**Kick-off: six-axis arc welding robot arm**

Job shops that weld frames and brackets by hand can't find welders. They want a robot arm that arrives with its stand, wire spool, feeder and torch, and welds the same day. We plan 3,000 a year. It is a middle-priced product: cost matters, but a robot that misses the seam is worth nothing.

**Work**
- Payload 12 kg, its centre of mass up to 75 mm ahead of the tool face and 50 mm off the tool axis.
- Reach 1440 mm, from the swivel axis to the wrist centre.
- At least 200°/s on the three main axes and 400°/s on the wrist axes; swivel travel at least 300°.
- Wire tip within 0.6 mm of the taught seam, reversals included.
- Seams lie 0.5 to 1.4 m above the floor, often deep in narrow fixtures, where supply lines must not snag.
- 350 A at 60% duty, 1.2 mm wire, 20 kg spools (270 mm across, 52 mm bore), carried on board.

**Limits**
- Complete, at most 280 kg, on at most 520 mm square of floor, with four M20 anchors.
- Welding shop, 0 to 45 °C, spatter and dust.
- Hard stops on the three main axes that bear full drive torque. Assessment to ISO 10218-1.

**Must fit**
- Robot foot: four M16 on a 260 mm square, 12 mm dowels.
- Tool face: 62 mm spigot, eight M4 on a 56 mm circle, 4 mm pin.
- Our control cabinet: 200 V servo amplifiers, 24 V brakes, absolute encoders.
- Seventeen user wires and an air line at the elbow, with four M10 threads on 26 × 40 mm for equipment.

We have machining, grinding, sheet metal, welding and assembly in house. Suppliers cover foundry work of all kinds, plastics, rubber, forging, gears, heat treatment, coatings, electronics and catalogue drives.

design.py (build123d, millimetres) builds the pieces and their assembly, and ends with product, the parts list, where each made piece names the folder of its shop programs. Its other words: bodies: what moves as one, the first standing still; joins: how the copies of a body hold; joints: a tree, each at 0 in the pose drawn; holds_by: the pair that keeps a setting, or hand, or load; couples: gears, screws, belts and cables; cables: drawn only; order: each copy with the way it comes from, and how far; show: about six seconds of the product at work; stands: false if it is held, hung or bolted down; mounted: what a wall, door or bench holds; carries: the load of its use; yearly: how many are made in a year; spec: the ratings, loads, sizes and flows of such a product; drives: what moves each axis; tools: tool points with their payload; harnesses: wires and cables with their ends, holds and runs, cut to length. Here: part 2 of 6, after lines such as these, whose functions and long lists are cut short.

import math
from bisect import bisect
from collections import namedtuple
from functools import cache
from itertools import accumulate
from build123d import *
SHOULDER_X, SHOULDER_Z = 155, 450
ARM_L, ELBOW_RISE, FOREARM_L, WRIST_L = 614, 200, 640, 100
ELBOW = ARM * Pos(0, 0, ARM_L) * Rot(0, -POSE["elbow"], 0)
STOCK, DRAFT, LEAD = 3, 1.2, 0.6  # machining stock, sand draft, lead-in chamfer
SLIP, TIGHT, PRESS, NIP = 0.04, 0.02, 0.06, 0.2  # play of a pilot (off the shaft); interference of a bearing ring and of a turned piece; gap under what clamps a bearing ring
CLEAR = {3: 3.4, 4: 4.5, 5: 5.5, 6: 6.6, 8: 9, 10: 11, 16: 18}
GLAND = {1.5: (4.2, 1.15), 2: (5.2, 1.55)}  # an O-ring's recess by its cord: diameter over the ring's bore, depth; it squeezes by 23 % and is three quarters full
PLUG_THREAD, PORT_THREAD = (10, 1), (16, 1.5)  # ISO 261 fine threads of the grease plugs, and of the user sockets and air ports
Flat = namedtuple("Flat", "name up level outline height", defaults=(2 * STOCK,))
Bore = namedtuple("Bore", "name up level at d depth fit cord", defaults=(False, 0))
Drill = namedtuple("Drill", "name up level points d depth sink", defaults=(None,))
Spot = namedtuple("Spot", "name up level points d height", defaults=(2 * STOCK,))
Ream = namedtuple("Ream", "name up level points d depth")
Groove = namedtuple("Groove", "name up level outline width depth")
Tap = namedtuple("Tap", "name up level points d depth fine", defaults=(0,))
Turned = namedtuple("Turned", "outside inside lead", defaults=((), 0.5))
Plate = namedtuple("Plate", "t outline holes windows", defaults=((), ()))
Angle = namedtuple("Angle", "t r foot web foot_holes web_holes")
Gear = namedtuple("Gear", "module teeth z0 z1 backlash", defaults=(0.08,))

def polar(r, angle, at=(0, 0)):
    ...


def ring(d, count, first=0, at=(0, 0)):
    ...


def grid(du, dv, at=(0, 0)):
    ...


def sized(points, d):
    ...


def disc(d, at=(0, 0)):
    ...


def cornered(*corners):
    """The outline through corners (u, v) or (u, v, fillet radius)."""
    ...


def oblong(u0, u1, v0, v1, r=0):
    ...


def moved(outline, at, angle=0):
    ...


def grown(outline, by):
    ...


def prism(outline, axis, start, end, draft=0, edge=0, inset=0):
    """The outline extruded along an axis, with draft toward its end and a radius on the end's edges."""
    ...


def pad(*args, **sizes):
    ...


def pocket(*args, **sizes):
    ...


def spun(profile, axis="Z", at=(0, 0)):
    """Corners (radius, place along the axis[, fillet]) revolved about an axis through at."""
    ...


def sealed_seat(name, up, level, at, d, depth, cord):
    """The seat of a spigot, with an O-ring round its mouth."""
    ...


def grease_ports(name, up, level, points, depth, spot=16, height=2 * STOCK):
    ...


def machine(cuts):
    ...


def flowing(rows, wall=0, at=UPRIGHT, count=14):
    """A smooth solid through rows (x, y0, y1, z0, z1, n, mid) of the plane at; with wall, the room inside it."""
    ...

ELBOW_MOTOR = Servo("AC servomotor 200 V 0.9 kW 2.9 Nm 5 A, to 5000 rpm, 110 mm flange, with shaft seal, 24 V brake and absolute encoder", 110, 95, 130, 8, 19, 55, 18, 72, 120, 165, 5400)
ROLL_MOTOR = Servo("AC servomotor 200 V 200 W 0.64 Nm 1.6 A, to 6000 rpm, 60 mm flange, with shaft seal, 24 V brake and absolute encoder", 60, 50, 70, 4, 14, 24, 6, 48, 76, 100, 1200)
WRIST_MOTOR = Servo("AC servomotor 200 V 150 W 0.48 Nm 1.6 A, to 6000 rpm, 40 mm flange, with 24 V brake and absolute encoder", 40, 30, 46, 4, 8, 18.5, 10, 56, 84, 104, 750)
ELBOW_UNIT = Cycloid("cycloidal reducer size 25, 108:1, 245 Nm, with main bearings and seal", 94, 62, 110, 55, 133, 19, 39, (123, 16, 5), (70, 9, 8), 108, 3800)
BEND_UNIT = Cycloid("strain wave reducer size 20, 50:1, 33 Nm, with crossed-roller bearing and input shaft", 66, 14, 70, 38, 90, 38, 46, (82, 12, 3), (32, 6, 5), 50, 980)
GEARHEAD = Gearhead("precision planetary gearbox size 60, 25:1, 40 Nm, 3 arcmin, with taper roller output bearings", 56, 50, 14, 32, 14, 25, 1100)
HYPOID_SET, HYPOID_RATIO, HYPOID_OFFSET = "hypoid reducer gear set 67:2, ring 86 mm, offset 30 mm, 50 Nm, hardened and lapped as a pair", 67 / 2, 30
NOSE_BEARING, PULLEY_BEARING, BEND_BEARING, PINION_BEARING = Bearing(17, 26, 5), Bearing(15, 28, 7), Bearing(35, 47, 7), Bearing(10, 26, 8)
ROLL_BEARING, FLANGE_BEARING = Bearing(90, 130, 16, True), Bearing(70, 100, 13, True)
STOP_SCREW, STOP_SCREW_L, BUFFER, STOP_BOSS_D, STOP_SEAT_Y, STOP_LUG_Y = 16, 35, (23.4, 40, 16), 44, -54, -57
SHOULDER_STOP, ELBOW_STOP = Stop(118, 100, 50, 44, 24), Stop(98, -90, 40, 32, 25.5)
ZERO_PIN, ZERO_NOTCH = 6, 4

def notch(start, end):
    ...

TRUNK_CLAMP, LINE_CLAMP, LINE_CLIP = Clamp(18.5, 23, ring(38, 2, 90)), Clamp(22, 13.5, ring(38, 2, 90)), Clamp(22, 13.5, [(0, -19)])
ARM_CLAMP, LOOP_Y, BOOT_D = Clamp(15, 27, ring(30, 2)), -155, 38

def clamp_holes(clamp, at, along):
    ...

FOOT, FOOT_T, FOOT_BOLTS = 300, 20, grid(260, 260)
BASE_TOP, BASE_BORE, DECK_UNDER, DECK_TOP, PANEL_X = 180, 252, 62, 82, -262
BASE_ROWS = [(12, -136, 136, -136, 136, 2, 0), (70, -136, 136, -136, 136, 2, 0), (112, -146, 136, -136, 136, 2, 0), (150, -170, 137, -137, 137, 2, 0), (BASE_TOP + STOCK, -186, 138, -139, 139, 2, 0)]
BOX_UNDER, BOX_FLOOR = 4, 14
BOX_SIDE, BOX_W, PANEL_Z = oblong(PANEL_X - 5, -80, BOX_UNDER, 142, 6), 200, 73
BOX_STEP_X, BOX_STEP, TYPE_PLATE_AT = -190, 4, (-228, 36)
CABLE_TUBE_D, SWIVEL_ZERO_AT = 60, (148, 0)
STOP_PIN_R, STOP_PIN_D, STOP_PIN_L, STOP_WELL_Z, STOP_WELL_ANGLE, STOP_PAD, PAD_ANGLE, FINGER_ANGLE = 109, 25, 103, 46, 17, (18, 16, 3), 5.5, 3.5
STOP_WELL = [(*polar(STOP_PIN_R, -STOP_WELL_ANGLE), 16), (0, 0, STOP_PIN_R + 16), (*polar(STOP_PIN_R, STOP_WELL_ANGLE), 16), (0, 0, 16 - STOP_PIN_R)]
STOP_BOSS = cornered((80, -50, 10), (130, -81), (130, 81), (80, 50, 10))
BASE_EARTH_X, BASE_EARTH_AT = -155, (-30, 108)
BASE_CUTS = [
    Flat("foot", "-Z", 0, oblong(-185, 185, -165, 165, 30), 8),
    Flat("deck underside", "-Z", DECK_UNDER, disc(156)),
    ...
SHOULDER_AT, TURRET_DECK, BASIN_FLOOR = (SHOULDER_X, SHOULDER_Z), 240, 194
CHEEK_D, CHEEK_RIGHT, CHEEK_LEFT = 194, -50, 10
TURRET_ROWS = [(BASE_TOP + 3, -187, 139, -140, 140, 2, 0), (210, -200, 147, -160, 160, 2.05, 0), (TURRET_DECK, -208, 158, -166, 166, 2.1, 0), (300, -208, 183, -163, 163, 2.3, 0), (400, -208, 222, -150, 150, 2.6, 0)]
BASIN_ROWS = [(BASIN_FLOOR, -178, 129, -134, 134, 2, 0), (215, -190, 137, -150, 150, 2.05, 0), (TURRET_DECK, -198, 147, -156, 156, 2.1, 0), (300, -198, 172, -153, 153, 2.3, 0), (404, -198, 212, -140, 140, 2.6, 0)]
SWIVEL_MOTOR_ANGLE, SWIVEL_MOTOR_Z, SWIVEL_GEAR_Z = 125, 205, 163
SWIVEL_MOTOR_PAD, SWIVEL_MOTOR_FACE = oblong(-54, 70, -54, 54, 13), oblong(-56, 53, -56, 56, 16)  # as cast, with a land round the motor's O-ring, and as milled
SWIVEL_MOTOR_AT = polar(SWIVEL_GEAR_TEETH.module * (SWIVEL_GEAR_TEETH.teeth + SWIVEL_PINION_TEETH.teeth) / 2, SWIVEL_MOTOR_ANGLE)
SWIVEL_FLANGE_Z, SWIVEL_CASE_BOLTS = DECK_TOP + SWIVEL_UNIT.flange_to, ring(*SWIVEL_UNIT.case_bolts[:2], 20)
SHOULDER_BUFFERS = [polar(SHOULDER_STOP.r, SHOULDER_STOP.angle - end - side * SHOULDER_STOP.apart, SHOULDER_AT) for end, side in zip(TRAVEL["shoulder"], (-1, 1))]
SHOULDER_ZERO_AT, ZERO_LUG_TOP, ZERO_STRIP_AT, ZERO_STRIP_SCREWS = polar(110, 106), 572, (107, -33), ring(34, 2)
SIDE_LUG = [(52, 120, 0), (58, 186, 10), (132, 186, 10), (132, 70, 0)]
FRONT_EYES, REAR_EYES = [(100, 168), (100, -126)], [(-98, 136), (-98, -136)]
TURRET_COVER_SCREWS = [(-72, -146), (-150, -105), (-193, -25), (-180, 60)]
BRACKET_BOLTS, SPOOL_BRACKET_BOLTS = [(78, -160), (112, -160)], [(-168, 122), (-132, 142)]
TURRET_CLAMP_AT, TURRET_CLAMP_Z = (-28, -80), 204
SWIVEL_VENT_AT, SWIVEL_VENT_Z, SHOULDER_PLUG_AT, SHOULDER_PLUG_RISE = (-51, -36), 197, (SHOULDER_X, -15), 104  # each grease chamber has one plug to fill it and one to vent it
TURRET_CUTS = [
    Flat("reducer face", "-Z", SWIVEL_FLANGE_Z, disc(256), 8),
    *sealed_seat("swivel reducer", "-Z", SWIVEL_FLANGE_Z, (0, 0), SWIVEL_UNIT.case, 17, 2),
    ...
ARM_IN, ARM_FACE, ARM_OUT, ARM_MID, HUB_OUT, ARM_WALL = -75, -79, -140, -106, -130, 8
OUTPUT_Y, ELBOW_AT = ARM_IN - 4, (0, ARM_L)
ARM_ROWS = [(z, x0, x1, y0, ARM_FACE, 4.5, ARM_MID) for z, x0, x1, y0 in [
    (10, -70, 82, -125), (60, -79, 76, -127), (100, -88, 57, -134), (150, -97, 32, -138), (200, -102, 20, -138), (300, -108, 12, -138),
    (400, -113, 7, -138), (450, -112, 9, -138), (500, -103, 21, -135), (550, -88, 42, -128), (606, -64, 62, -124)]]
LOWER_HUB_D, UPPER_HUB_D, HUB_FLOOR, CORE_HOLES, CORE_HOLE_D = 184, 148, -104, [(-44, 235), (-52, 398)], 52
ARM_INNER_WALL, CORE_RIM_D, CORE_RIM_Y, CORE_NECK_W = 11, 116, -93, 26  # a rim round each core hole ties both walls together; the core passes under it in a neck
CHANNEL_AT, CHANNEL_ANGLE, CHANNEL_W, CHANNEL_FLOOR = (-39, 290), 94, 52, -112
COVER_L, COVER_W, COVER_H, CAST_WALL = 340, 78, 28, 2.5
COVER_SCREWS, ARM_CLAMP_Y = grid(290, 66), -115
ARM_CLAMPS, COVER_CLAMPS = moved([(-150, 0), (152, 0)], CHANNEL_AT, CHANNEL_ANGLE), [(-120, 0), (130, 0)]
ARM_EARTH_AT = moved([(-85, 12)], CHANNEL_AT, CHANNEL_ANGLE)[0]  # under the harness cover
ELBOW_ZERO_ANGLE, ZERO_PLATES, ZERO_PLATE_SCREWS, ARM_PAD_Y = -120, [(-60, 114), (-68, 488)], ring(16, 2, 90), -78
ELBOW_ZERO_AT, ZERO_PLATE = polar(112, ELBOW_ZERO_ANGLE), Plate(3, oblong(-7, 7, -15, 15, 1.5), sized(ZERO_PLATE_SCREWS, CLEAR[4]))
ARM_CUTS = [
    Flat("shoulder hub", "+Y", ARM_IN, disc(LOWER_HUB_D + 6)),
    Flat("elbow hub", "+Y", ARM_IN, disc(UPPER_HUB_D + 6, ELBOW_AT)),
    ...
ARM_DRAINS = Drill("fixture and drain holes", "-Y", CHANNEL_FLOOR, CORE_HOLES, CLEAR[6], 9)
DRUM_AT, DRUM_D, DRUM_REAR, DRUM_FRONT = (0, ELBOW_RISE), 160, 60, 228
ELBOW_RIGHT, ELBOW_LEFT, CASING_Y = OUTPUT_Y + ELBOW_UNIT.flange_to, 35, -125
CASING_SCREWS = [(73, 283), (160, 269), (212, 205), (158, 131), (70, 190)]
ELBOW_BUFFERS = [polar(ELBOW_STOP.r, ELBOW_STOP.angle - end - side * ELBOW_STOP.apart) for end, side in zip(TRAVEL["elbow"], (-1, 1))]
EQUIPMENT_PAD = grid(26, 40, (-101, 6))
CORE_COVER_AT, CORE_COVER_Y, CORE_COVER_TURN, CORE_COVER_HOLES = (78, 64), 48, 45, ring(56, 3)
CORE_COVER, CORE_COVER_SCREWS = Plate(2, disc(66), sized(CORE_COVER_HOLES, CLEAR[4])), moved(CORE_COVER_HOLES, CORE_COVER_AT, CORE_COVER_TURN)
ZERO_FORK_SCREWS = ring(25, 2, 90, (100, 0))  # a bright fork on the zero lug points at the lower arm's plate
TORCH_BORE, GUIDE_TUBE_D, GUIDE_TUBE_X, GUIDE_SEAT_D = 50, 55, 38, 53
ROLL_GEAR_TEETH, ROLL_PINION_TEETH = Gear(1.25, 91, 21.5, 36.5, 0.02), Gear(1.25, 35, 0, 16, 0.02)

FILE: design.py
ROLL_MOTOR_ANGLE, GEARHEAD_X, ROLL_GEAR_X, ROLL_WALL_X, ROLL_BEARING_X, RETAINER_X, ROLL_OUTPUT_X = 166, 155, 157, 167, 200, 213, 232
ROLL_MOTOR_AT = polar(ROLL_GEAR_TEETH.module * (ROLL_GEAR_TEETH.teeth + ROLL_PINION_TEETH.teeth) / 2, ROLL_MOTOR_ANGLE, DRUM_AT)
ROLL_GEAR_L, ROLL_HUB_D, WIRE_WAY_AT, WIRE_WAY_D = 47, 100, (0, 33), 10
ROLL_HUB_X, SPINDLE_HOLES = ROLL_GEAR_X + ROLL_GEAR_L + NIP, ring(67, 12, 90)[1:]
ROLL_HUB_L, SPINDLE_SCREWS = round(ROLL_OUTPUT_X - ROLL_HUB_X, 1), SPINDLE_HOLES[1::4]
FOREARM_BOLTS = [p for p in SPINDLE_HOLES if p not in SPINDLE_SCREWS]
ROLL_GEAR = Turned([(80, ROLL_GEAR_TEETH.z0), (116.25, ROLL_GEAR_TEETH.z1), (ROLL_HUB_D, ROLL_BEARING_X - ROLL_GEAR_X), (ROLL_BEARING.bore, ROLL_GEAR_L)], [(GUIDE_SEAT_D, ROLL_GEAR_L)])
ROLL_GEAR_CUTS = [Drill("bolts", "-Z", 0, SPINDLE_HOLES, CLEAR[5], ROLL_GEAR_L + 1), Drill("wire way", "-Z", 0, [WIRE_WAY_AT], WIRE_WAY_D, ROLL_GEAR_L + 1)]
ROLL_HUB = Turned([(ROLL_BEARING.bore, round(ROLL_BEARING_X + ROLL_BEARING.width - ROLL_HUB_X, 1)), (ROLL_HUB_D - SLIP, ROLL_HUB_L)], [(TORCH_BORE, ROLL_HUB_L)])
ROLL_HUB_CUTS = [Drill("forearm bolts", "-Z", 0, FOREARM_BOLTS, CLEAR[5], ROLL_HUB_L + 1), Drill("wire way", "-Z", 0, [WIRE_WAY_AT], WIRE_WAY_D, ROLL_HUB_L + 1), Tap("spindle screws", "-Z", 0, SPINDLE_SCREWS, 5, 15)]
ROLL_RETAINER, RETAINER_SCREWS = Turned([(151, 9), (128, DRUM_FRONT - RETAINER_X)], [(ROLL_BEARING.outside, 3), (118, 4.5), (102, 10), (110, DRUM_FRONT - RETAINER_X)]), ring(142, 8, ROLL_MOTOR_ANGLE + 22.5)
ROLL_RETAINER_CUTS = [Drill("screws", "-Z", 0, RETAINER_SCREWS, CLEAR[4], 10)]
ROLL_PINION = Turned([(46.25, 16), (26, 25)], [(20, 6.5), (GEARHEAD.shaft, 25)])
# The wrist's harness is clamped to the guide tube, runs in a bonded nylon liner through gear and hub, and is gripped again in the forearm's root
TUBE_CLAMP_X, TUBE_CLAMP_W, WRIST_LEAD_D, LINER_X, LINER_BORE, LEAD_WAY_AT, LEAD_WAY_STEP = 138, 12, 7.5, ROLL_GEAR_X - 3, 9, (0, 35), 246
GUIDE_TUBE = Turned([(GUIDE_TUBE_D, ROLL_GEAR_X - GUIDE_TUBE_X), (GUIDE_SEAT_D + PRESS, ROLL_GEAR_X + ROLL_GEAR_L - 1 - GUIDE_TUBE_X)])
DRUM_COVER_SCREWS = [polar(74, ROLL_MOTOR_ANGLE + a) for a in (60, 120, 180, 240, 300)]
SPOUT_AT, SPOUT_ANGLE, SPOUT_L, WRIST_LEAD_AT = (80, 112), 47, 85, (106, 265)
CASING_CLAMP_AT, TOP_PAD, TOP_PAD_Z, LINE_CLIP_AT = polar(48, SPOUT_ANGLE, SPOUT_AT), [(86, 28), (86, -22)], 291, (70, -92)
ELBOW_SOCKET_AT, ELBOW_AIR_AT, MOTOR_LEAD_AT, CASING_REAR = (-104, 266), (-104, 168), (-82, 152), 61
SHELF_Y, ELBOW_EARTH_Y, ELBOW_EARTH_AT = -112, -118, (134, 188)  # under the elbow cover
ELBOW_CUTS = [
    Flat("elbow face", "-Y", ELBOW_RIGHT, disc(152)),
    Flat("equipment pad", "-Y", ELBOW_RIGHT, oblong(-145, -52, -42, 54, 11)),
    Spot("buffer seats", "-Y", STOP_SEAT_Y, ELBOW_BUFFERS, STOP_BOSS_D + 4),
    *sealed_seat("elbow reducer", "-Y", ELBOW_RIGHT, (0, 0), ELBOW_UNIT.case, 28, 2),
    Tap("reducer bolts", "-Y", ELBOW_RIGHT, ring(*ELBOW_UNIT.case_bolts[:2]), 5, 12),
    Tap("end stops", "-Y", STOP_SEAT_Y, ELBOW_BUFFERS, STOP_SCREW, STOP_SCREW_L + 3),
    Ream("zero pin", "-Y", -38, [ELBOW_ZERO_AT], ZERO_PIN, 39),
    Tap("equipment pad", "-Y", ELBOW_RIGHT, EQUIPMENT_PAD, 10, 2 - ELBOW_RIGHT),  # right through: the feeder takes up this side, other equipment goes on the left
    Flat("cover seat", "-Y", CASING_Y, oblong(45, 235, 108, 310, 26)),
    Tap("cover", "-Y", CASING_Y, CASING_SCREWS, 4, 10),
    Tap("harness clamp", "-Y", CASING_Y, clamp_holes(ARM_CLAMP, CASING_CLAMP_AT, SPOUT_ANGLE), 5, 12),
    Drill("wrist lead way", "-Y", -70, [WRIST_LEAD_AT], 14, 62),
    Spot("earth seat", "-Y", ELBOW_EARTH_Y, [ELBOW_EARTH_AT], 16),
    Tap("earth", "-Y", ELBOW_EARTH_Y, [ELBOW_EARTH_AT], 4, 10),
    Flat("motor face", "+Y", ELBOW_LEFT, moved(oblong(-62, 62, -62, 62, 20), (0, 0), 45), 14),
    *sealed_seat("elbow motor", "+Y", ELBOW_LEFT, (0, 0), ELBOW_MOTOR.spigot, 7, 1.5),
    Flat("core cover seat", "+Y", CORE_COVER_Y, disc(72, CORE_COVER_AT), 8),
    Flat("left equipment pad", "+Y", -STOCK, oblong(-145, -78, -56, 54, 11)),
    Tap("elbow motor", "+Y", ELBOW_LEFT, ring(ELBOW_MOTOR.circle, 4), 8, 18),
    Tap("core cover", "+Y", CORE_COVER_Y, CORE_COVER_SCREWS, 4, 8),
    Tap("zero fork", "+Y", 0, moved(ZERO_FORK_SCREWS, (0, 0), ELBOW_ZERO_ANGLE), 4, 9),
    Flat("drum front", "+X", DRUM_FRONT, disc(DRUM_D + 8, DRUM_AT)),
    Bore("retainer room", "+X", DRUM_FRONT, DRUM_AT, 152, DRUM_FRONT - RETAINER_X + NIP),
    *sealed_seat("roll bearing", "+X", RETAINER_X, DRUM_AT, ROLL_BEARING.outside, RETAINER_X - ROLL_BEARING_X, 1.5),  # the O-ring's recess counts from the retainer, which stands off the housing
    Bore("gear chamber", "+X", ROLL_BEARING_X, DRUM_AT, 121, ROLL_BEARING_X - ROLL_WALL_X),
    Bore("seal seat", "+X", ROLL_WALL_X, DRUM_AT, 95, 8, True),
    Bore("spindle passage", "+X", ROLL_WALL_X - 8, DRUM_AT, 84, 8),
    Tap("retainer", "+X", RETAINER_X - NIP, moved(RETAINER_SCREWS, DRUM_AT), 4, 13),
    *grease_ports("roll vent", "+X", 214, [(-95, 219)], 20, height=8),  # sunk flush
    Flat("drum rear", "-X", DRUM_REAR, disc(DRUM_D + 2, DRUM_AT)),
    Flat("gearhead pocket", "-X", GEARHEAD_X, moved(oblong(-33, 33, -33, 33, 11), ROLL_MOTOR_AT), GEARHEAD_X - DRUM_REAR + STOCK),
    *sealed_seat("gearhead", "-X", GEARHEAD_X, ROLL_MOTOR_AT, GEARHEAD.spigot, GEARHEAD.collar - 1, 1.5),
    Tap("gearhead", "-X", GEARHEAD_X, ring(ROLL_MOTOR.circle, 4, 45, ROLL_MOTOR_AT), 4, 8.5),
    Tap("drum cover", "-X", DRUM_REAR, moved(DRUM_COVER_SCREWS, DRUM_AT), 4, 10),
    Spot("service seats", "-X", CASING_REAR, [ELBOW_SOCKET_AT, ELBOW_AIR_AT, MOTOR_LEAD_AT], 26),
    Tap("user socket and air port", "-X", CASING_REAR, [ELBOW_SOCKET_AT, ELBOW_AIR_AT], PORT_THREAD[0], 16, PORT_THREAD[1]),
    Drill("motor lead way", "-X", CASING_REAR, [MOTOR_LEAD_AT], 14, 18),
    Spot("top pad", "+Z", TOP_PAD_Z, TOP_PAD, 16),
    Tap("top pad", "+Z", TOP_PAD_Z, TOP_PAD, 6, 9),
    *grease_ports("roll", "+Z", 274, [(182, -18)], 22, height=8),  # sunk flush
    *grease_ports("elbow", "+Z", 65, [(-22, 10)], 32, height=12),  # sunk flush
    Flat("zero notch", "+Z", ELBOW_RISE + DRUM_D / 2 - 2, notch(DRUM_FRONT - 8, DRUM_FRONT + 3), 3),
    Flat("line clip seat", "+Z", TOP_PAD_Z, moved(oblong(-22, 52, -11, 11, 7.5), LINE_CLIP_AT)),
    Tap("line clip", "+Z", TOP_PAD_Z, clamp_holes(LINE_CLIP, LINE_CLIP_AT, 90), 5, 11)]
ELBOW_COVER_Y, ELBOW_COVER_TOP = -186, cornered((104, 160, 14), (192, 160, 34), (192, 250, 28), (104, 250, 12))
ELBOW_COVER_CUTS = [Drill("screws", "-Y", CASING_Y - 4, CASING_SCREWS, CLEAR[4], 5)]
DRUM_COVER_CUTS = [Drill("screws", "-X", DRUM_REAR - 4, DRUM_COVER_SCREWS, CLEAR[4], 5), Bore("seal seat", "-X", DRUM_REAR - 20, (0, 0), 68, 8, True)]

# ---------------------------------------------------------------- forearm: x along the roll axis, from the elbow
FORK_GAP, FORK_EDGE, FLOOR_Y, SIDE_Y, SIDE_COVER_H, RIM = 137, 7, 75, 86, 16, 7
WRIST_AT = (FOREARM_L, 0)
FOREARM_SIDE = [(260, -6, 14), (292, 18, 40), (376, -78, -80), (556, -95, -60), (*WRIST_AT, 57), (603, 115, -60), (372, -32, 120), (268, 66, 22)]
FORK = [(720, -FORK_GAP / 2 + 8, 8), (720, FORK_GAP / 2 - 8, 8), (570, FORK_GAP / 2 - 300, 300), (458, 0, 50), (570, 300 - FORK_GAP / 2, 300)]
TUNNEL_ROWS = [(222, -21, 21, -21, 21, 2, 0), (252, -21, 21, -21, 21, 2, 0), (280, -32, 32, -42, 26, 2.2, -2), (325, -43, 43, -70, 26, 2.6, -8), (450, -46, 46, -70, 27, 2.6, -8)]
SIDE_SCREWS = [(256, 77, 135), (340, 82, 90), (416, 77.5, 81), (494, 65, 81), (570, 53, 81), (*polar(51.5, 38, WRIST_AT), 38), (*polar(51.5, -38, WRIST_AT), -38),
               (585, -36, -115), (505, -19, -102), (410, 4, -102), (318, -6, -50), (253, -10, -150)]  # x, z, the way to the edge
GASKET_T, GASKET_GAP, GASKET_W, GASKET_EYE = 1, 0.8, 5.5, 11  # under each side cover
BELT_PITCH, BELT_W, BELT_Y, MOTOR_PULLEY_TEETH, WRIST_PULLEY_TEETH = 3, 6, 87, 24, 36  # 3MGT profile
BELT_L, WRIST_MOTOR_Z = dict(bend=642, flange=750), 57


def pulley_d(teeth):
    """Over the teeth: 0.76 under the pitch circle."""
    return round(teeth * BELT_PITCH / math.pi - 0.76, 2)


def wrist_motor_at(belt):
    free, spread = belt - BELT_PITCH * (MOTOR_PULLEY_TEETH + WRIST_PULLEY_TEETH) / 2, BELT_PITCH * (WRIST_PULLEY_TEETH - MOTOR_PULLEY_TEETH) / math.pi
    centres = (free + math.sqrt(free ** 2 - 2 * spread ** 2)) / 4
    return FOREARM_L - math.sqrt(centres ** 2 - WRIST_MOTOR_Z ** 2), WRIST_MOTOR_Z


BEND_MOTOR_AT, FLANGE_MOTOR_AT = wrist_motor_at(BELT_L["bend"]), wrist_motor_at(BELT_L["flange"])
MOUNT_SCREWS, HOUSING_SCREWS = ring(66, 2), ring(60, 6)
MOTOR_MOUNT = Plate(5, [(35, 0, 6), (17, 17, 4.5), (-17, 17, 4.5), (-35, 0, 6), (-17, -17, 4.5), (17, -17, 4.5)], [(0, 0, 30.3)],
                    [[(u + 1.5, v, 2.25), (u - 1.5, v, 2.25)] for u, v in MOUNT_SCREWS])  # the slots set the belt's tension
MOTOR_MOUNT_CUTS = [Tap("motor", "+Z", MOTOR_MOUNT.t, ring(WRIST_MOTOR.circle, 4, 45), WRIST_MOTOR.bolt, MOTOR_MOUNT.t + 2)]
MOUNT_SEAT = [(37, 0, 7), (18.5, 16.5, 6), (-18.5, 16.5, 6), (-37, 0, 7), (-18.5, -16.5, 6), (18.5, -16.5, 6)]
BEND_ZERO_AT, ROOT_HOLE = (41, 0), Tap("root hole", "-Z", 1 - DRUM_D / 2, [(237, 0)], 6, 10)
# A long rubber plug shuts the setting pin's way through the left cover and the prong.
ZERO_PLUG_L, ZERO_PLUG_HOLE = 33, Drill("zero pin way", "-Y", SIDE_Y + SIDE_COVER_H - CAST_WALL, moved([BEND_ZERO_AT], WRIST_AT), ZERO_PIN, CAST_WALL + 0.5)
FOREARM_CUTS = [
    Flat("root face", "-X", ROLL_OUTPUT_X - 2.5, disc(DRUM_D + 8)),
    Bore("hub seat", "-X", ROLL_OUTPUT_X - 2.5, (0, 0), ROLL_HUB_D, 2.5, True),
    Bore("torch bore", "-X", ROLL_OUTPUT_X, (0, 0), TORCH_BORE, 48),
    Bore("wrist lead way", "-X", ROLL_OUTPUT_X, LEAD_WAY_AT, 16, LEAD_WAY_STEP - ROLL_OUTPUT_X),
    Bore("grommet seat", "-X", LEAD_WAY_STEP, LEAD_WAY_AT, 14, 22),
    Tap("forearm bolts", "-X", ROLL_OUTPUT_X, FOREARM_BOLTS, 5, 17),
    *[cut for up, side, motor in (("-Y", -1, BEND_MOTOR_AT), ("+Y", 1, FLANGE_MOTOR_AT)) for cut in (
        Flat("cover seat", up, side * SIDE_Y, oblong(225, 720, -80, 110, 26)),
        Flat("motor mount seat", up, side * FLOOR_Y, moved(MOUNT_SEAT, motor), 12),
        Flat("bend axis seat", up, side * FLOOR_Y, disc(92, WRIST_AT), 12),
        Tap("cover", up, side * SIDE_Y, [s[:2] for s in SIDE_SCREWS], 4, 9),
        Tap("motor mount", up, side * FLOOR_Y, moved(MOUNT_SCREWS, motor), 4, 9))],
    Bore("bend reducer seat", "-Y", -FLOOR_Y, WRIST_AT, BEND_UNIT.case, 8, True),
    Tap("bend reducer", "-Y", -FLOOR_Y, ring(*BEND_UNIT.case_bolts[:2], 0, WRIST_AT), 3, 8),
    Bore("shaft housing seat", "+Y", FLOOR_Y, WRIST_AT, 48, 8, True),
    Tap("shaft housing", "+Y", FLOOR_Y, moved(HOUSING_SCREWS, WRIST_AT), 4, 9),
    Ream("zero pin", "+Y", FLOOR_Y, moved([BEND_ZERO_AT], WRIST_AT), ZERO_PIN, 8),
    Flat("zero notch", "+Z", DRUM_D / 2 - 3, notch(ROLL_OUTPUT_X - 6, ROLL_OUTPUT_X + 3), 3),
    Spot("top bosses", "+Z", 79, [(430, 58), (430, -58)], 14),
    Tap("top bosses", "+Z", 79, [(430, 58), (430, -58)], 6, 10)]
PULLEY_FLANGE, PULLEY_W, GROOVE_SINK = 1.8, 7.2, 0.2
MOTOR_PULLEY = Turned([(27, PULLEY_FLANGE), (pulley_d(MOTOR_PULLEY_TEETH), PULLEY_FLANGE + PULLEY_W)], [(WRIST_MOTOR.shaft, 9)], 0.3)
WRIST_PULLEY = Turned([(38, PULLEY_FLANGE), (pulley_d(WRIST_PULLEY_TEETH), PULLEY_FLANGE + PULLEY_W), (18, 11)], [(10, 11)], 0.3)
HOUSING_Y, SHAFT_Y, SHAFT_END_Y, SNAP_RING = 58, 48.5, 94.5, (23.5, 27, 1.2)  # the snap ring has no lugs, and so passes round the shaft's collar
# The bend bearing floats on the housing's nose, since the reducer locates the wrist.
SHAFT_HOUSING = Turned([(35, 9), (38, 10.5), (48 - SLIP, 17), (70, 23), (38, 26)], [(26, 1.7), (SNAP_RING[1], 3), (26, 8), (23, 19), (28 - TIGHT, 26)])
SHAFT_HOUSING_CUTS = [Drill("screws", "+Z", 23, HOUSING_SCREWS, CLEAR[4], 7)]
WRIST_SHAFT = Turned([(10 - 0.02, 6.5), (19.5, 12.5), (17.01, 28.5), (15, 35.3), (10 - 0.02, SHAFT_END_Y - SHAFT_Y)], (), 0.3)
GEAR_KEY, GEAR_KEYSEAT, PULLEY_KEY, KEYSEAT = (3, 6), (2, 8), (40.7, 8), 3.2  # middle and length of the keys, and of the seat that runs out at the shaft's end; the floor of the seats
WRIST_SHAFT_CUTS = [*[Flat("keyseat", "+X", KEYSEAT, sized(ring(length - 3, 2, 90, (0, z)), 1.5), 2) for z, length in (GEAR_KEYSEAT, PULLEY_KEY)],
                    Tap("gear screw", "-Z", 0, [(0, 0)], 4, 9), Tap("pulley screw", "+Z", SHAFT_END_Y - SHAFT_Y, [(0, 0)], 4, 9)]

# ---------------------------------------------------------------- wrist: origin at the wrist centre, x toward the flange
WRIST_SIDE, WRIST_REAR, RING_REAR, RING_FRONT, BEND_OUTPUT_Y = 66.5, -36, 33, 68, BEND_UNIT.flange_from - FLOOR_Y
WRIST_RING = [(20, -20, 42), (3, 0, 60), (20, 20, 42), (-20, 20, 42), (-3, 0, 60), (-20, -20, 42)]
CHEEK_Z, HOLDER_SCREWS, FLANGE_BEARING_X, REAR_SEAL = (-49, 33), ring(128, 4, 45), 64, (55, 63, 5)
# Three spur gears in the left cheek lead from the wrist shaft to the hypoid pinion; the hypoid pair, which is the last stage, divides their play by its ratio.
# The pinion's bearings stand back to back, 25 mm between their load centres: the gear's hub parts the inner rings, and a spacer, which is ground to suit, parts and preloads the outer ones.
# The shims on both sides of this pack leave the hypoid pair 0.02 of play
TRANSFER_TEETH, IDLER_TEETH, SHIM = Gear(1, 20, 0.6, 6.4, 0.05), Gear(1, 36, 0, 6, 0.05), 0.5
TRANSFER_L = TRANSFER_TEETH.module * (TRANSFER_TEETH.teeth + IDLER_TEETH.teeth)
TRANSFER_ANGLE = -math.degrees(math.asin(HYPOID_OFFSET / TRANSFER_L))
IDLER_AT, PINION_AT = polar(TRANSFER_L / 2, TRANSFER_ANGLE), polar(TRANSFER_L, TRANSFER_ANGLE)
PINION_TOE, PINION_HEEL, PINION_END_Y, END_WASHER = (6.6, 18), (8.1, 33), 62.5, (14, 1.2)  # radius and y of the pitch cone's ends; the teeth stand 1.2 above it
GEAR_FLOOR, TRANSFER_Y, GEAR_COVER_Y, GEAR_ROOF = 47.3, 48, 55, 55.5
TRANSFER_W = GEAR_COVER_Y - TRANSFER_Y
PINION_BEARINGS = [TRANSFER_Y - PINION_BEARING.width, GEAR_COVER_Y]
PINION_SHIMS = [PINION_BEARINGS[0] - SHIM, GEAR_COVER_Y + PINION_BEARING.width]
IDLER_PIN_D, IDLER_PIN_L, IDLER_PIN_SUNK, NEEDLE_D = 6, 20, 12, 10
TRANSFER_GEAR = Turned([(15, TRANSFER_TEETH.z0), (22, TRANSFER_TEETH.z1), (15, TRANSFER_W)], [(10, TRANSFER_W)], 0.3)
IDLER_GEAR = Turned([(38, IDLER_TEETH.z1)], [(NEEDLE_D - TIGHT, IDLER_TEETH.z1)], 0.3)
# The bend reducer's output bolts bear on a steel ring. Its pilot centres the wrist, and a diamond pin clocks it and bears the peak torque (2.7 kN).
# The driver reaches the bolt behind the idler through a hole in its web
BEND_BOLTS, LOAD_RING_Y = ring(*BEND_UNIT.output_bolts[:2]), -32.5
BEND_PIN_D, BEND_PIN_R, BEND_PIN_ANGLE = 6, 27, 90
BEND_PIN = [polar(BEND_PIN_R, BEND_PIN_ANGLE)]
LOAD_RING = Plate(2, disc(41.4), sized(BEND_BOLTS, 5.3), [disc(20)])
IDLER_CUTS = [Drill("driver holes", "+Z", IDLER_TEETH.z1, ring(TRANSFER_L - BEND_UNIT.output_bolts[0], 4, 180 / IDLER_TEETH.teeth), 5, IDLER_TEETH.z1 + 1)]
GEAR_POCKET = [(0, 0, 20.5), (*IDLER_AT, 20.5), (*PINION_AT, 13.7), (*IDLER_AT, 20.5)]
GEAR_SEAL, GEAR_SEAL_CORD = grown(GEAR_POCKET, 2.8), 1.5  # an O-ring runs round the pocket, in a groove of the cover
PINION_SPACER = [(0, 0, 13.4), (*polar(19.6, 128), 1.5), (*polar(19.6, -128), 1.5)]  # open toward the idler; its horns lie along the pocket's walls, so that it can't turn
PINION_SPACER_CUTS = [Bore("gear room", "+Z", TRANSFER_W, (0, 0), 22.8, TRANSFER_W + 0.5), Flat("idler room", "+Z", -0.5, disc(40, (-TRANSFER_L / 2, 0)), TRANSFER_W + 1)]
HYPOID_SEAT_X, HYPOID_BORE, HYPOID_BOLTS, HYPOID_D, CHAMBER_FLOOR = 59.5, 57, ring(63, 8), 86, 51.5  # the heads of the ring's screws lie under the roots of its teeth
CHEEK_CORNER = (22, -60)  # ahead of this x, cheek and cover reach down to this z, round the pinion
GEAR_COVER_SCREWS = [(-28, 25), (-28, -41), (10, -42), (33, -53), (60, -53), (60.5, -13), (26, 25), (58, 25)]
WRIST_PAD_AT = (47, 44)
GEAR_COVER_PINS, DOWEL_D, DOWEL_L = [(-29, -14), (42, 22)], 4, 12
DIAMOND_PRESS = 0.02  # a diamond pin's ground shank, over its reamed hole
DIAMOND_PLAY, DIAMOND_LEAD, DIAMOND_FLATS = 0.02, 0.5, (0.45, 0.75)  # a diamond pin's head: under its hole, its chamfer, and where its flats would meet, in diameters
BEND_PIN_HOLE = Ream("output pin", "-Y", BEND_OUTPUT_Y, moved(BEND_PIN, (0, 0), TRANSFER_ANGLE), BEND_PIN_D, DOWEL_L / 2)
WRIST_CUTS = [
    Flat("holder face", "+X", RING_FRONT - NIP, disc(180)),  # the seal holder bears on the bearing's outer ring, not on the body
    Bore("flange bearing seat", "+X", RING_FRONT - NIP, (0, 0), FLANGE_BEARING.outside, RING_FRONT - NIP - FLANGE_BEARING_X, True),
    Bore("gear chamber", "+X", FLANGE_BEARING_X, (0, 0), HYPOID_D + 3, FLANGE_BEARING_X - CHAMBER_FLOOR),
    Bore("seal way", "+X", CHAMBER_FLOOR, (0, 0), 68, CHAMBER_FLOOR - RING_REAR - REAR_SEAL[2]),
    Bore("rear seal seat", "+X", RING_REAR + REAR_SEAL[2], (0, 0), REAR_SEAL[1], REAR_SEAL[2], True),
    Bore("torch bore", "+X", RING_REAR, (0, 0), 52, 6),
    Tap("seal holder", "+X", RING_FRONT - NIP, HOLDER_SCREWS, 5, 12),
    Flat("right cheek", "-Y", -WRIST_SIDE, disc(100)),
    Bore("reducer room", "-Y", -WRIST_SIDE, (0, 0), 73, WRIST_SIDE + BEND_OUTPUT_Y - 4),
    Bore("reducer output seat", "-Y", BEND_OUTPUT_Y - 4, (0, 0), BEND_UNIT.carrier, 4, True),
    Drill("output bolts", "-Y", BEND_OUTPUT_Y, moved(BEND_BOLTS, (0, 0), TRANSFER_ANGLE), CLEAR[5], 13),
    Flat("left cheek", "+Y", GEAR_COVER_Y, oblong(-55, 85, -74, 70, 11), 10),
    Bore("driver way", "+Y", GEAR_COVER_Y, (0, 0), 42, 31),
    Flat("gear pocket", "+Y", GEAR_FLOOR, GEAR_POCKET, 9),
    Bore("pinion bearing seat", "+Y", GEAR_FLOOR, PINION_AT, PINION_BEARING.outside, GEAR_FLOOR - PINION_SHIMS[0], True),
    Bore("pinion room", "+Y", PINION_SHIMS[0], PINION_AT, 21.5, 18.5),
    Bore("pinion toe room", "+Y", PINION_SHIMS[0] - 18.5, PINION_AT, 18, 4.5),
    Spot("load ring seat", "+Y", LOAD_RING_Y, [(0, 0)], 41.8, 9),
    Ream("idler pin", "+Y", GEAR_FLOOR, [IDLER_AT], IDLER_PIN_D, IDLER_PIN_SUNK),
    Ream("cover dowels", "+Y", GEAR_COVER_Y, GEAR_COVER_PINS, DOWEL_D, DOWEL_L / 2),
    Tap("gear cover", "+Y", GEAR_COVER_Y, GEAR_COVER_SCREWS, 4, 8.5),
    Tap("accessory pad", "+Y", GEAR_COVER_Y, ring(9, 2, 90, WRIST_PAD_AT), 4, 7),
    *grease_ports("hypoid", "+Z", 58, [(57.5, 16), (57.5, -16)], 19)]  # sunk flush
GEAR_COVER_FRONT, GEAR_COVER_SINK = RING_FRONT - 2 * NIP, 4.5
GEAR_COVER_OUTLINE = cornered((WRIST_REAR, CHEEK_Z[0], 5), (CHEEK_CORNER[0] - 8, CHEEK_Z[0], 12), (CHEEK_CORNER[0] + 6, CHEEK_CORNER[1], 6), (GEAR_COVER_FRONT, CHEEK_CORNER[1], 5),
                              (GEAR_COVER_FRONT, CHEEK_Z[1], 5), (WRIST_REAR, CHEEK_Z[1], 5))

GEAR_COVER_CUTS = [Bore("bend bearing seat", "+Y", WRIST_SIDE, (0, 0), BEND_BEARING.outside - TIGHT, BEND_BEARING.width, True),
                   Bore("driver way", "+Y", WRIST_SIDE - BEND_BEARING.width, (0, 0), 42, 5),
                   Drill("screws", "+Y", WRIST_SIDE, GEAR_COVER_SCREWS, CLEAR[4], 12, (8, GEAR_COVER_SINK)),
                   Ream("dowels", "+Y", WRIST_SIDE, GEAR_COVER_PINS, DOWEL_D + 0.02, 12),
                   Ream("zero pin", "+Y", WRIST_SIDE, [BEND_ZERO_AT], ZERO_PIN, 6),
                   Flat("gear room", "-Y", GEAR_ROOF, GEAR_POCKET, 1),
                   Groove("O-ring groove", "-Y", GEAR_COVER_Y, GEAR_SEAL, 2, GLAND[GEAR_SEAL_CORD][1]),
                   Bore("pinion bearing seat", "-Y", GEAR_ROOF, PINION_AT, PINION_BEARING.outside, PINION_SHIMS[1] + SHIM - GEAR_ROOF, True),
                   Bore("screw room", "-Y", PINION_SHIMS[1] + SHIM, PINION_AT, 17, 1.2)]
HOLDER_T, HOLDER_STEP, HOLDER_SEAT, HOLDER_D = 20, 14, 10, 117
HOLDER_CUTS = [Bore("seal seat", "+Z", HOLDER_T, (0, 0), 110, 5, True), Bore("flange room", "+Z", HOLDER_T - 5, (0, 0), 103, 1.5), Bore("bearing lip", "+Z", HOLDER_T - 6.5, (0, 0), 92, 14.5),
               Flat("zero notch", "+Z", HOLDER_T - 1, moved(notch(52, 62), (0, 0), 90), 2), Drill("screws", "+Z", HOLDER_STEP, HOLDER_SCREWS, CLEAR[5], 15, (9.5, HOLDER_STEP - HOLDER_SEAT)),
               *sealed_seat("flange bearing", "-Z", -NIP, (0, 0), FLANGE_BEARING.outside, FLANGE_BEARING_X + FLANGE_BEARING.width - RING_FRONT + NIP, 2)]
# The hypoid ring is bolted against the shim and the bearing's inner ring, and stays clear of the flange's shoulder
FLANGE_X = 33.5
FLANGE_L, FLANGE_SHOULDER = WRIST_L - FLANGE_X, round(FLANGE_BEARING_X - SHIM + NIP - FLANGE_X, 1)
TOOL_FLANGE = Turned([(REAR_SEAL[0], HYPOID_SEAT_X - FLANGE_X), (HYPOID_BORE - 0.02, FLANGE_SHOULDER), (FLANGE_BEARING.bore, FLANGE_BEARING_X + FLANGE_BEARING.width - FLANGE_X),
                      (78, 48.5), (100, FLANGE_L - 5), (62 - SLIP, FLANGE_L)], [(TORCH_BORE, FLANGE_L)])
TOOL_CIRCLE, TOOL_PIN_ANGLE = 56, 22.5
TOOL_BOLTS, TOOL_PIN = ring(TOOL_CIRCLE, 8), ring(TOOL_CIRCLE, 1, TOOL_PIN_ANGLE)
TOOL_FLANGE_CUTS = [Flat("zero notch", "+Z", FLANGE_L - 6, moved(notch(46, 53), (0, 0), 90), 2), Tap("tool bolts", "+Z", FLANGE_L, TOOL_BOLTS, 4, 9), Ream("pin hole", "+Z", FLANGE_L, TOOL_PIN, DOWEL_D, DOWEL_L / 2),
                    Tap("hypoid ring", "-Z", FLANGE_SHOULDER, HYPOID_BOLTS, 3, 9)]

# ---------------------------------------------------------------- torch: origin on the flange face
TORCH_D, ADAPTER_X, TORCH_CLAMP, NECK_FROM, NECK_R, NECK_ANGLE, NOZZLE_L = 32, 9, (64, 112), 246, 90, 35, 66
ADAPTER, ADAPTER_SCREWS, ADAPTER_BOLTS = Turned([(84, 12)], [(62, 3), (42, 12)]), [(9, 32), (-9, 32)], [TOOL_BOLTS[0], *TOOL_BOLTS[4:]]
BRACKET_PINS, TORCH_PIN_AT = [(19, 29), (-19, 29)], (sum(TORCH_CLAMP) / 2, 0)  # dowels from flange to adapter, to bracket and to torch keep the tool point when the torch is changed
ADAPTER_CUTS = [Drill("flange screws", "+Z", 12, ADAPTER_BOLTS, CLEAR[4], 10, (8, 4.5)), Ream("pin hole", "+Z", 12, TOOL_PIN, DOWEL_D, 10), Ream("bracket dowels", "+Z", 12, BRACKET_PINS, DOWEL_D, DOWEL_L / 2),
                Drill("bracket screws", "-Z", 0, ADAPTER_SCREWS, CLEAR[5], 13, (9.5, 8))]
TORCH_CLAMP_W, TORCH_BRACKET_TOP, TORCH_CAP_UNDER = 50, 40.5, -22.5
TORCH_CLAMP_SCREWS = grid(30, 41, TORCH_PIN_AT)
TORCH_BRACKET_CUTS = [Flat("step", "-Z", 22, oblong(-20, TORCH_CLAMP[0], -50, 50, 11), 24), Tap("cap screws", "-Z", 0.5, TORCH_CLAMP_SCREWS, 4, 10), Tap("adapter screws", "-X", ADAPTER_X, ADAPTER_SCREWS, 5, 14),
                      Flat("torch seat", "+X", TORCH_CLAMP[0] - 1, disc(TORCH_D), 50), Ream("dowels", "-X", ADAPTER_X, BRACKET_PINS, DOWEL_D + 0.02, DOWEL_L / 2 + 1),
                      Ream("torch dowel", "-Z", TORCH_D / 2, [TORCH_PIN_AT], DOWEL_D, DOWEL_L - 4)]
TORCH_CAP_CUTS = [Drill("screws", "-Z", TORCH_CAP_UNDER, TORCH_CLAMP_SCREWS, CLEAR[4], 23), Flat("torch seat", "+X", TORCH_CLAMP[0] - 1, disc(TORCH_D), 50)]
NECK_END = polar(NECK_R, NECK_ANGLE - 90, (NECK_FROM, NECK_R))
NOZZLE = Pos(NECK_END[0], 0, NECK_END[1]) * Rot(0, 90 - NECK_ANGLE, 0) * Pos(0, 0, 12)

# ---------------------------------------------------------------- wire feeder: x along the wire, which points at the bore of the forearm
FEEDER_AT, FEEDER_TILT, FEEDER_FLOOR, FEEDER_OUTLET = (-190, 170), 6, -88, 128
FEEDER = ELBOW * Pos(FEEDER_AT[0], 0, FEEDER_AT[1]) * Rot(0, -FEEDER_TILT, 0)
FEEDER_MOTOR_AT, FEEDER_MOTOR_Y = (8, 0), -68
FEEDER_MOTOR_SCREWS = [polar(75, a, FEEDER_MOTOR_AT) for a in (10, 170, 245, 295)]
TRAY_BOLTS, FEEDER_BOLTS, STAND_BOLTS = [(x, -128) for x in (-48, 10)], grid(70, 36, (0, 10)), [(-146, -14), (-146, 6)]
# The feeder is live while it welds: a laminate block and glass-epoxy bushes, whose sleeves reach into it, part its tray from the robot, by 6 mm or more along any surface.
# Wide steel washers spread the bolts' load on the bushes.
TRAY_WASHER, INSULATOR, INSULATOR_SLEEVE, INSULATOR_SLEEVE_L = (8.4, 24, 2), (8.4, 30, 4), 12, 11  # ISO 7093
FEEDER_INSULATOR = Plate(6, cornered((-76, -90, 4), (66, -90, 4), (66, -116, 4), (30, -148, 4), (-76, -148, 4)), sized(TRAY_BOLTS, INSULATOR_SLEEVE + 0.2))
# The torch cable has a union nut at each end; with one undone, the steel liner pulls out
CABLE_THREAD, CABLE_STUB, CABLE_NUT_L, CABLE_GRIP_L, TORCH_CABLE_D, LINER_WAY, TORCH_REAR = (20, 1.5), 12, 28, 18, 23, 4.2, 40
TRAY_Y = ELBOW_RIGHT + FEEDER_INSULATOR.t
FEEDER_PLATE = Plate(6, cornered((-246, 18, 20), (-160, -28, 30), (-76, -28, 8), (-76, 74, 20), (-246, 62, 14)), [*sized(EQUIPMENT_PAD, CLEAR[10]), *sized(moved(TRAY_BOLTS, FEEDER_AT, FEEDER_TILT), INSULATOR_SLEEVE + 0.5)])
FEEDER_TRAY = Angle(4, 4, [(-190, -80, 10), (60, -80, 10)], [(-190, 28, 8), (-78, 28, 6), (-62, 54, 6), (26, 54, 10), (60, 24, 6)],
                    [(x, TRAY_Y - y, CLEAR[6]) for x, y in FEEDER_BOLTS + STAND_BOLTS], [(x, FEEDER_FLOOR - z, CLEAR[8]) for x, z in TRAY_BOLTS])
STAND_X, STAND_Y, STAND_TOP, VALVE_AT = (-164, -129), (-27, 13), 14, (-10, -42)
STAND_CUTS = [Tap("foot", "-Z", FEEDER_FLOOR, STAND_BOLTS, 6, 15), Drill("conduit", "+X", STAND_X[1], [(0, 0)], 13, 37), Tap("gas valve", "+X", STAND_X[1], ring(40, 2, 90, VALVE_AT), 4, 9)]

# ---------------------------------------------------------------- wire spool, on the turret
SPOOL_AT, SPOOL_ARM_Y, SPOOL_D, SPOOL_W, SPOOL_BORE = (-246, 325), 214, 270, 100, 52  # the arm stands outside the sweep of the elbow motor
AXLE_FLANGE_T, SPOOL_CHEEK_T, FELT_T, FELT_SQUEEZE, KNOB_THREAD = 14, 5, 6, 1, 32  # the knob presses a felt washer on the spool, so that it doesn't overrun
AXLE_L = AXLE_FLANGE_T + SPOOL_W + FELT_T - FELT_SQUEEZE
AXLE_BOLTS, SPOOL_ARM_BOLTS, GUIDE_AT, GUIDE_ANGLE = [SPOOL_AT, *ring(76, 2, 37, SPOOL_AT)], [(-208, 286), (-184, 308)], (-474, 398), 132
SPOOL_BRACKET = Angle(8, 8, [(-235, -50, 8), (-184, -112, 10), (-116, -86, 10)], [(-235, 55, 10), (-204, 85, 15), (-170, 85, 15), (-116, 36, 10)],
                      [(x, y - SPOOL_ARM_Y, CLEAR[10]) for x, y in SPOOL_BRACKET_BOLTS], [(x, z - TURRET_DECK, CLEAR[8]) for x, z in SPOOL_ARM_BOLTS])
SPOOL_ARM = Plate(8, cornered((-501, 396, 4), (-470, 424, 4), (-399, 345, 10), (-192, 368, 12), (-164, 300, 12), (-198, 274, 12), (-402, 286, 20)), sized(AXLE_BOLTS, CLEAR[8]))
SPOOL_ARM_CUTS = [Tap("bracket bolts", "+Z", SPOOL_ARM.t, SPOOL_ARM_BOLTS, 8, SPOOL_ARM.t + 3), Drill("conduit coupling", "+Z", SPOOL_ARM.t, ring(24, 2, GUIDE_ANGLE + 90, GUIDE_AT), CLEAR[5], SPOOL_ARM.t + 1)]


# ================================================================ castings
@cache
def base_outside():
    half = FOOT / 2
    with BuildPart() as p:
        pad(cornered((half + 2, 0), (half - 1.5, half, 16), (1.5 - half, half, 16), (-half - 2, 0), (1.5 - half, -half, 16), (half - 1.5, -half, 16)), "Z", -8, 30)
        add(prism(cornered((0, -5.8), (half + 1, -2.6), (half + 1, FOOT_T + 1, 5), (0, FOOT_T + 4.5), (-half - 1, FOOT_T + 1, 5), (-half - 1, -2.6)), "X", -160, 160), mode=Mode.INTERSECT)
        add(flowing(BASE_ROWS))
        for side in (1, -1):
            pad(BOX_SIDE, "Y", 0, side * BOX_W / 2, DRAFT, 3)
            pad(oblong(PANEL_X + 1, BOX_STEP_X, 10, 136, 6), "Y", side * (BOX_W / 2 - 1), side * (BOX_W / 2 + BOX_STEP), 20, 2)
            pad(oblong(128, SWIVEL_ZERO_AT[0] + 8, BASE_TOP - 18, BASE_TOP + STOCK - 0.5, 2), "Y", 0, side * 12, DRAFT)  # zero lug
        fillet([e for e in p.edges() if FOOT_T < e.center().Z < FOOT_T + 6 and abs(math.hypot((e @ 0.5).X, (e @ 0.5).Y) - BASE_ROWS[0][2]) < 1.5], 8)
    return p.part


@cache
def base_room():
    r = BASE_BORE / 2
    with BuildPart() as p:
        add(spun([(0, -10), (r, -10), (r, DECK_UNDER - STOCK, 5), (26, DECK_UNDER - STOCK), (26, DECK_TOP + 2 * STOCK), (r, DECK_TOP + 2 * STOCK, 5), (r, BASE_TOP + 8), (0, BASE_TOP + 8)]))
        pad(oblong(-91, 91, BOX_FLOOR, 132, 12), "X", PANEL_X + 13, -150)
        pad(oblong(-82, 82, 23, 123, 6), "X", PANEL_X - 10, PANEL_X + 14)
        pad(oblong(-70, 70, 15, 56, 8), "X", -151, -95)
        pocket(disc(16, BASE_EARTH_AT), "X", -149, BASE_EARTH_X - STOCK)
        pocket(STOP_BOSS, "Z", -STOCK, DECK_UNDER)
        pad(STOP_WELL, "Z", DECK_TOP + 12, STOP_WELL_Z, edge=2)
    return p.part


def make_base():
    with BuildPart() as p:
        add(base_outside())
        add(base_room(), mode=Mode.SUBTRACT)
        machine(BASE_CUTS)
    return p.part


@cache
def turret_top_room():
    """The basin round the swivel motor, and the scoop under the shoulder motor."""
    with BuildPart() as p:
        add(flowing(BASIN_ROWS))
        pocket(cornered((20, -190), (260, -190), (260, 6), (66, 6, 16), (36, -44, 14), (20, -48, 8)), "Z", 180, 420)
        pocket(moved(SWIVEL_MOTOR_PAD, SWIVEL_MOTOR_AT, SWIVEL_MOTOR_ANGLE), "Z", 180, SWIVEL_MOTOR_Z + STOCK, DRAFT)
        pocket(disc(94), "Z", 180, 200, DRAFT)
        pocket(moved(oblong(-27, 27, -10, 10, 6), TURRET_CLAMP_AT), "Z", 180, TURRET_CLAMP_Z + STOCK, DRAFT)
        pocket(disc(20, SWIVEL_VENT_AT), "Z", 180, SWIVEL_VENT_Z + STOCK, DRAFT)
        for x, y, r in sized(TURRET_COVER_SCREWS, 9) + sized(REAR_EYES, 13):
            pocket([(x, y, r), (1.15 * x, 1.15 * y, r + 5)], "Z", 180, 260, DRAFT)
        pocket([(-128, 134, 14), (-140, 170, 14), (-190, 130, 14), (-160, 108, 14)], "Z", 180, 260, DRAFT)
    return p.part


@cache
def turret_casting():
    top = TURRET_DECK + STOCK
    with BuildPart() as p:
        add(flowing(TURRET_ROWS))
        pocket(cornered((-220, top), (-62, top, 30), (-45, 410), (-220, 410)), "X", -260, 260)
        pocket(cornered((-260, top), (-4, top, 30), (92, 410), (-260, 410)), "Y", -220, 20)
        pocket(cornered((-260, top), (28, top, 20), (40, 410), (-260, 410)), "Y", 20, 220)
        pocket(cornered((6, 420), (6, 374, 18), (220, 325), (220, 420)), "X", 0, 260)
        pad(cornered(*SIDE_LUG), "Z", top + 1, 220, 5, 4)
        for side in (1, -1):
            pad(oblong(132, SWIVEL_ZERO_AT[0] + 8, BASE_TOP + 3.5, BASE_TOP + 21, 2), "Y", 0, side * 12, DRAFT)  # zero lug
        add(turret_top_room(), mode=Mode.SUBTRACT)
        pocket(cornered((78, 212, 12), (130, 212, 12), (176, 338, 12), (92, 338, 12)), "Y", 8, -30, 3, 6)
        add(spun([(0, SWIVEL_FLANGE_Z - STOCK), (121, SWIVEL_FLANGE_Z - STOCK), (121, 190), (0, 190)]))
        r = CHEEK_D / 2
        add(spun([(0, CHEEK_RIGHT - STOCK), (r - 1.2, CHEEK_RIGHT - STOCK), (r, 0), (r - 0.3, CHEEK_LEFT - 1.5, 7), (0, CHEEK_LEFT - 1.5)], "Y", SHOULDER_AT))
        pad(moved(oblong(-66, 66, -66, 66, 20), SHOULDER_AT), "Y", 0, CHEEK_LEFT + STOCK, DRAFT)
        pad(cornered(*[(x, -y, r) for x, y, r in SIDE_LUG]), "Z", top + 1, 220, 5, 4)
        pad([(-129, 136, 13), (-134, 156, 16), (-178, 128, 16), (-160, 110, 13)], "Z", top + 1, 214, 5, 4)
        for x, z in SHOULDER_BUFFERS:
            pad([(x, z, STOP_BOSS_D / 2), ((2 * x + SHOULDER_X) / 3, (2 * z + SHOULDER_Z) / 3, 34)], "Y", 0, CHEEK_RIGHT + 2, DRAFT)
            pad(disc(33, (x, z)), "Y", -30, STOP_SEAT_Y - STOCK, DRAFT)
        pad(oblong(81, 134, 500, ZERO_LUG_TOP + STOCK, 4), "Y", 0, -44, DRAFT, 2)  # zero lug
        pad(moved(oblong(-12, 12, 85, SHOULDER_PLUG_RISE + STOCK, 3), SHOULDER_AT), "Y", 0, -29, DRAFT, 2)  # grease boss
        add(turret_rooms(), mode=Mode.SUBTRACT)
    return p.part


def turret_rooms():
    z = SWIVEL_FLANGE_Z
    return [spun([(0, z - 8), (92, z - 8), (92, z + 14), (72, z + 14), (72, z + 37), (33, z + 37), (33, 201), (0, 201)]),
            spun([(0, CHEEK_RIGHT - 8), (72, CHEEK_RIGHT - 8), (72, -23), (63, -23), (63, -14), (52, -14), (52, CHEEK_LEFT + 8), (0, CHEEK_LEFT + 8)], "Y", SHOULDER_AT)]


def make_turret():
    with BuildPart() as p:
        add(turret_casting())
        machine(TURRET_CUTS)
    return p.part


@cache
def arm_outside():
    with BuildPart() as p:
        add(flowing(ARM_ROWS, count=24))
        for at, d in (((0, 0), LOWER_HUB_D), (ELBOW_AT, UPPER_HUB_D)):
            add(spun([(0, HUB_OUT), (d / 2 - 0.6, HUB_OUT, 8), (d / 2, ARM_MID), (d / 2 - 0.8, ARM_IN + STOCK), (0, ARM_IN + STOCK)], "Y", at))
            fillet(p.edges(Select.NEW), 5)
        pad(moved(oblong(-COVER_L / 2 - 2, COVER_L / 2 + 2, -COVER_W / 2 - 2, COVER_W / 2 + 2, 10), CHANNEL_AT, CHANNEL_ANGLE), "Y", -116, ARM_OUT - STOCK, 3)
        pad(oblong(-84, -16, 278, 342, 10), "Y", -86, -76, 10)
        for at in ZERO_PLATES:
            pad(moved(oblong(-9.5, 9.5, -18, 18, 4), at), "Y", -90, ARM_PAD_Y + 2, 5)
        for stop, at in ((SHOULDER_STOP, (0, 0)), (ELBOW_STOP, ELBOW_AT)):
            pad(moved(oblong(stop.r - stop.lug_l / 2, stop.r + stop.lug_l / 2, -stop.lug_w / 2 - 1, stop.lug_w / 2 + 1, 6), at, stop.angle), "Y", -100, STOP_LUG_Y, 2, 3)
        for at, d, angle, wide in (((0, 0), LOWER_HUB_D, -45, 70), (ELBOW_AT, UPPER_HUB_D, 115, 56)):
            for end in (HUB_OUT + 6, ARM_IN - 2):
                pad(moved(oblong(d / 2 - 14, d / 2 + 3, -wide / 2, wide / 2, 5), at, angle), "Y", ARM_MID, end, DRAFT, 3)  # clamping pad
        pocket(moved(oblong(-208, 272, -CHANNEL_W / 2 - 1, CHANNEL_W / 2 + 1, 22), CHANNEL_AT, CHANNEL_ANGLE), "Y", -146, CHANNEL_FLOOR, 2, 10)
        for at in ARM_CLAMPS:
            pad(moved(oblong(-23, 23, -11, 11, 5), at, CHANNEL_ANGLE), "Y", -108, ARM_CLAMP_Y - 2, 5)
        pad(disc(14, ARM_EARTH_AT), "Y", -108, ARM_CLAMP_Y - 2, 5)
        pocket(disc(128), "Y", HUB_OUT - 2, HUB_FLOOR - STOCK, 2, 3)
        pocket(disc(104, ELBOW_AT), "Y", HUB_OUT - 2, HUB_FLOOR - STOCK, 3, 4)
    return p.part


@cache
def arm_room():
    with BuildPart() as p:
        add(flowing([(z, x0 + 10, x1 - 10, CHANNEL_FLOOR + ARM_WALL - 1, y1 - ARM_INNER_WALL, 4, -99) for z, x0, x1, _, y1, _, _ in ARM_ROWS[3:9]]))
        r, floor = CORE_HOLE_D / 2, CHANNEL_FLOOR + ARM_WALL
        for at in CORE_HOLES:
            pocket(disc(CORE_RIM_D, at), "Y", ARM_FACE - ARM_WALL, CHANNEL_FLOOR, 10)
            pad(oblong(at[0] - CORE_NECK_W / 2, at[0] + CORE_NECK_W / 2, floor + 0.5, CORE_RIM_Y, 4), "Z", at[1] - CORE_RIM_D / 2, at[1] + CORE_RIM_D / 2)
            add(spun([(0, floor), (r - 0.6, floor, 3), (r + 0.2, ARM_FACE - 1.5, 4), (r + 5, ARM_FACE + 1), (0, ARM_FACE + 1)], "Y", at))
    return p.part


def make_lower_arm():
    with BuildPart() as p:
        add(arm_outside())
        add(arm_room(), mode=Mode.SUBTRACT)
        machine([ARM_DRAINS, *ARM_CUTS])
    return p.part
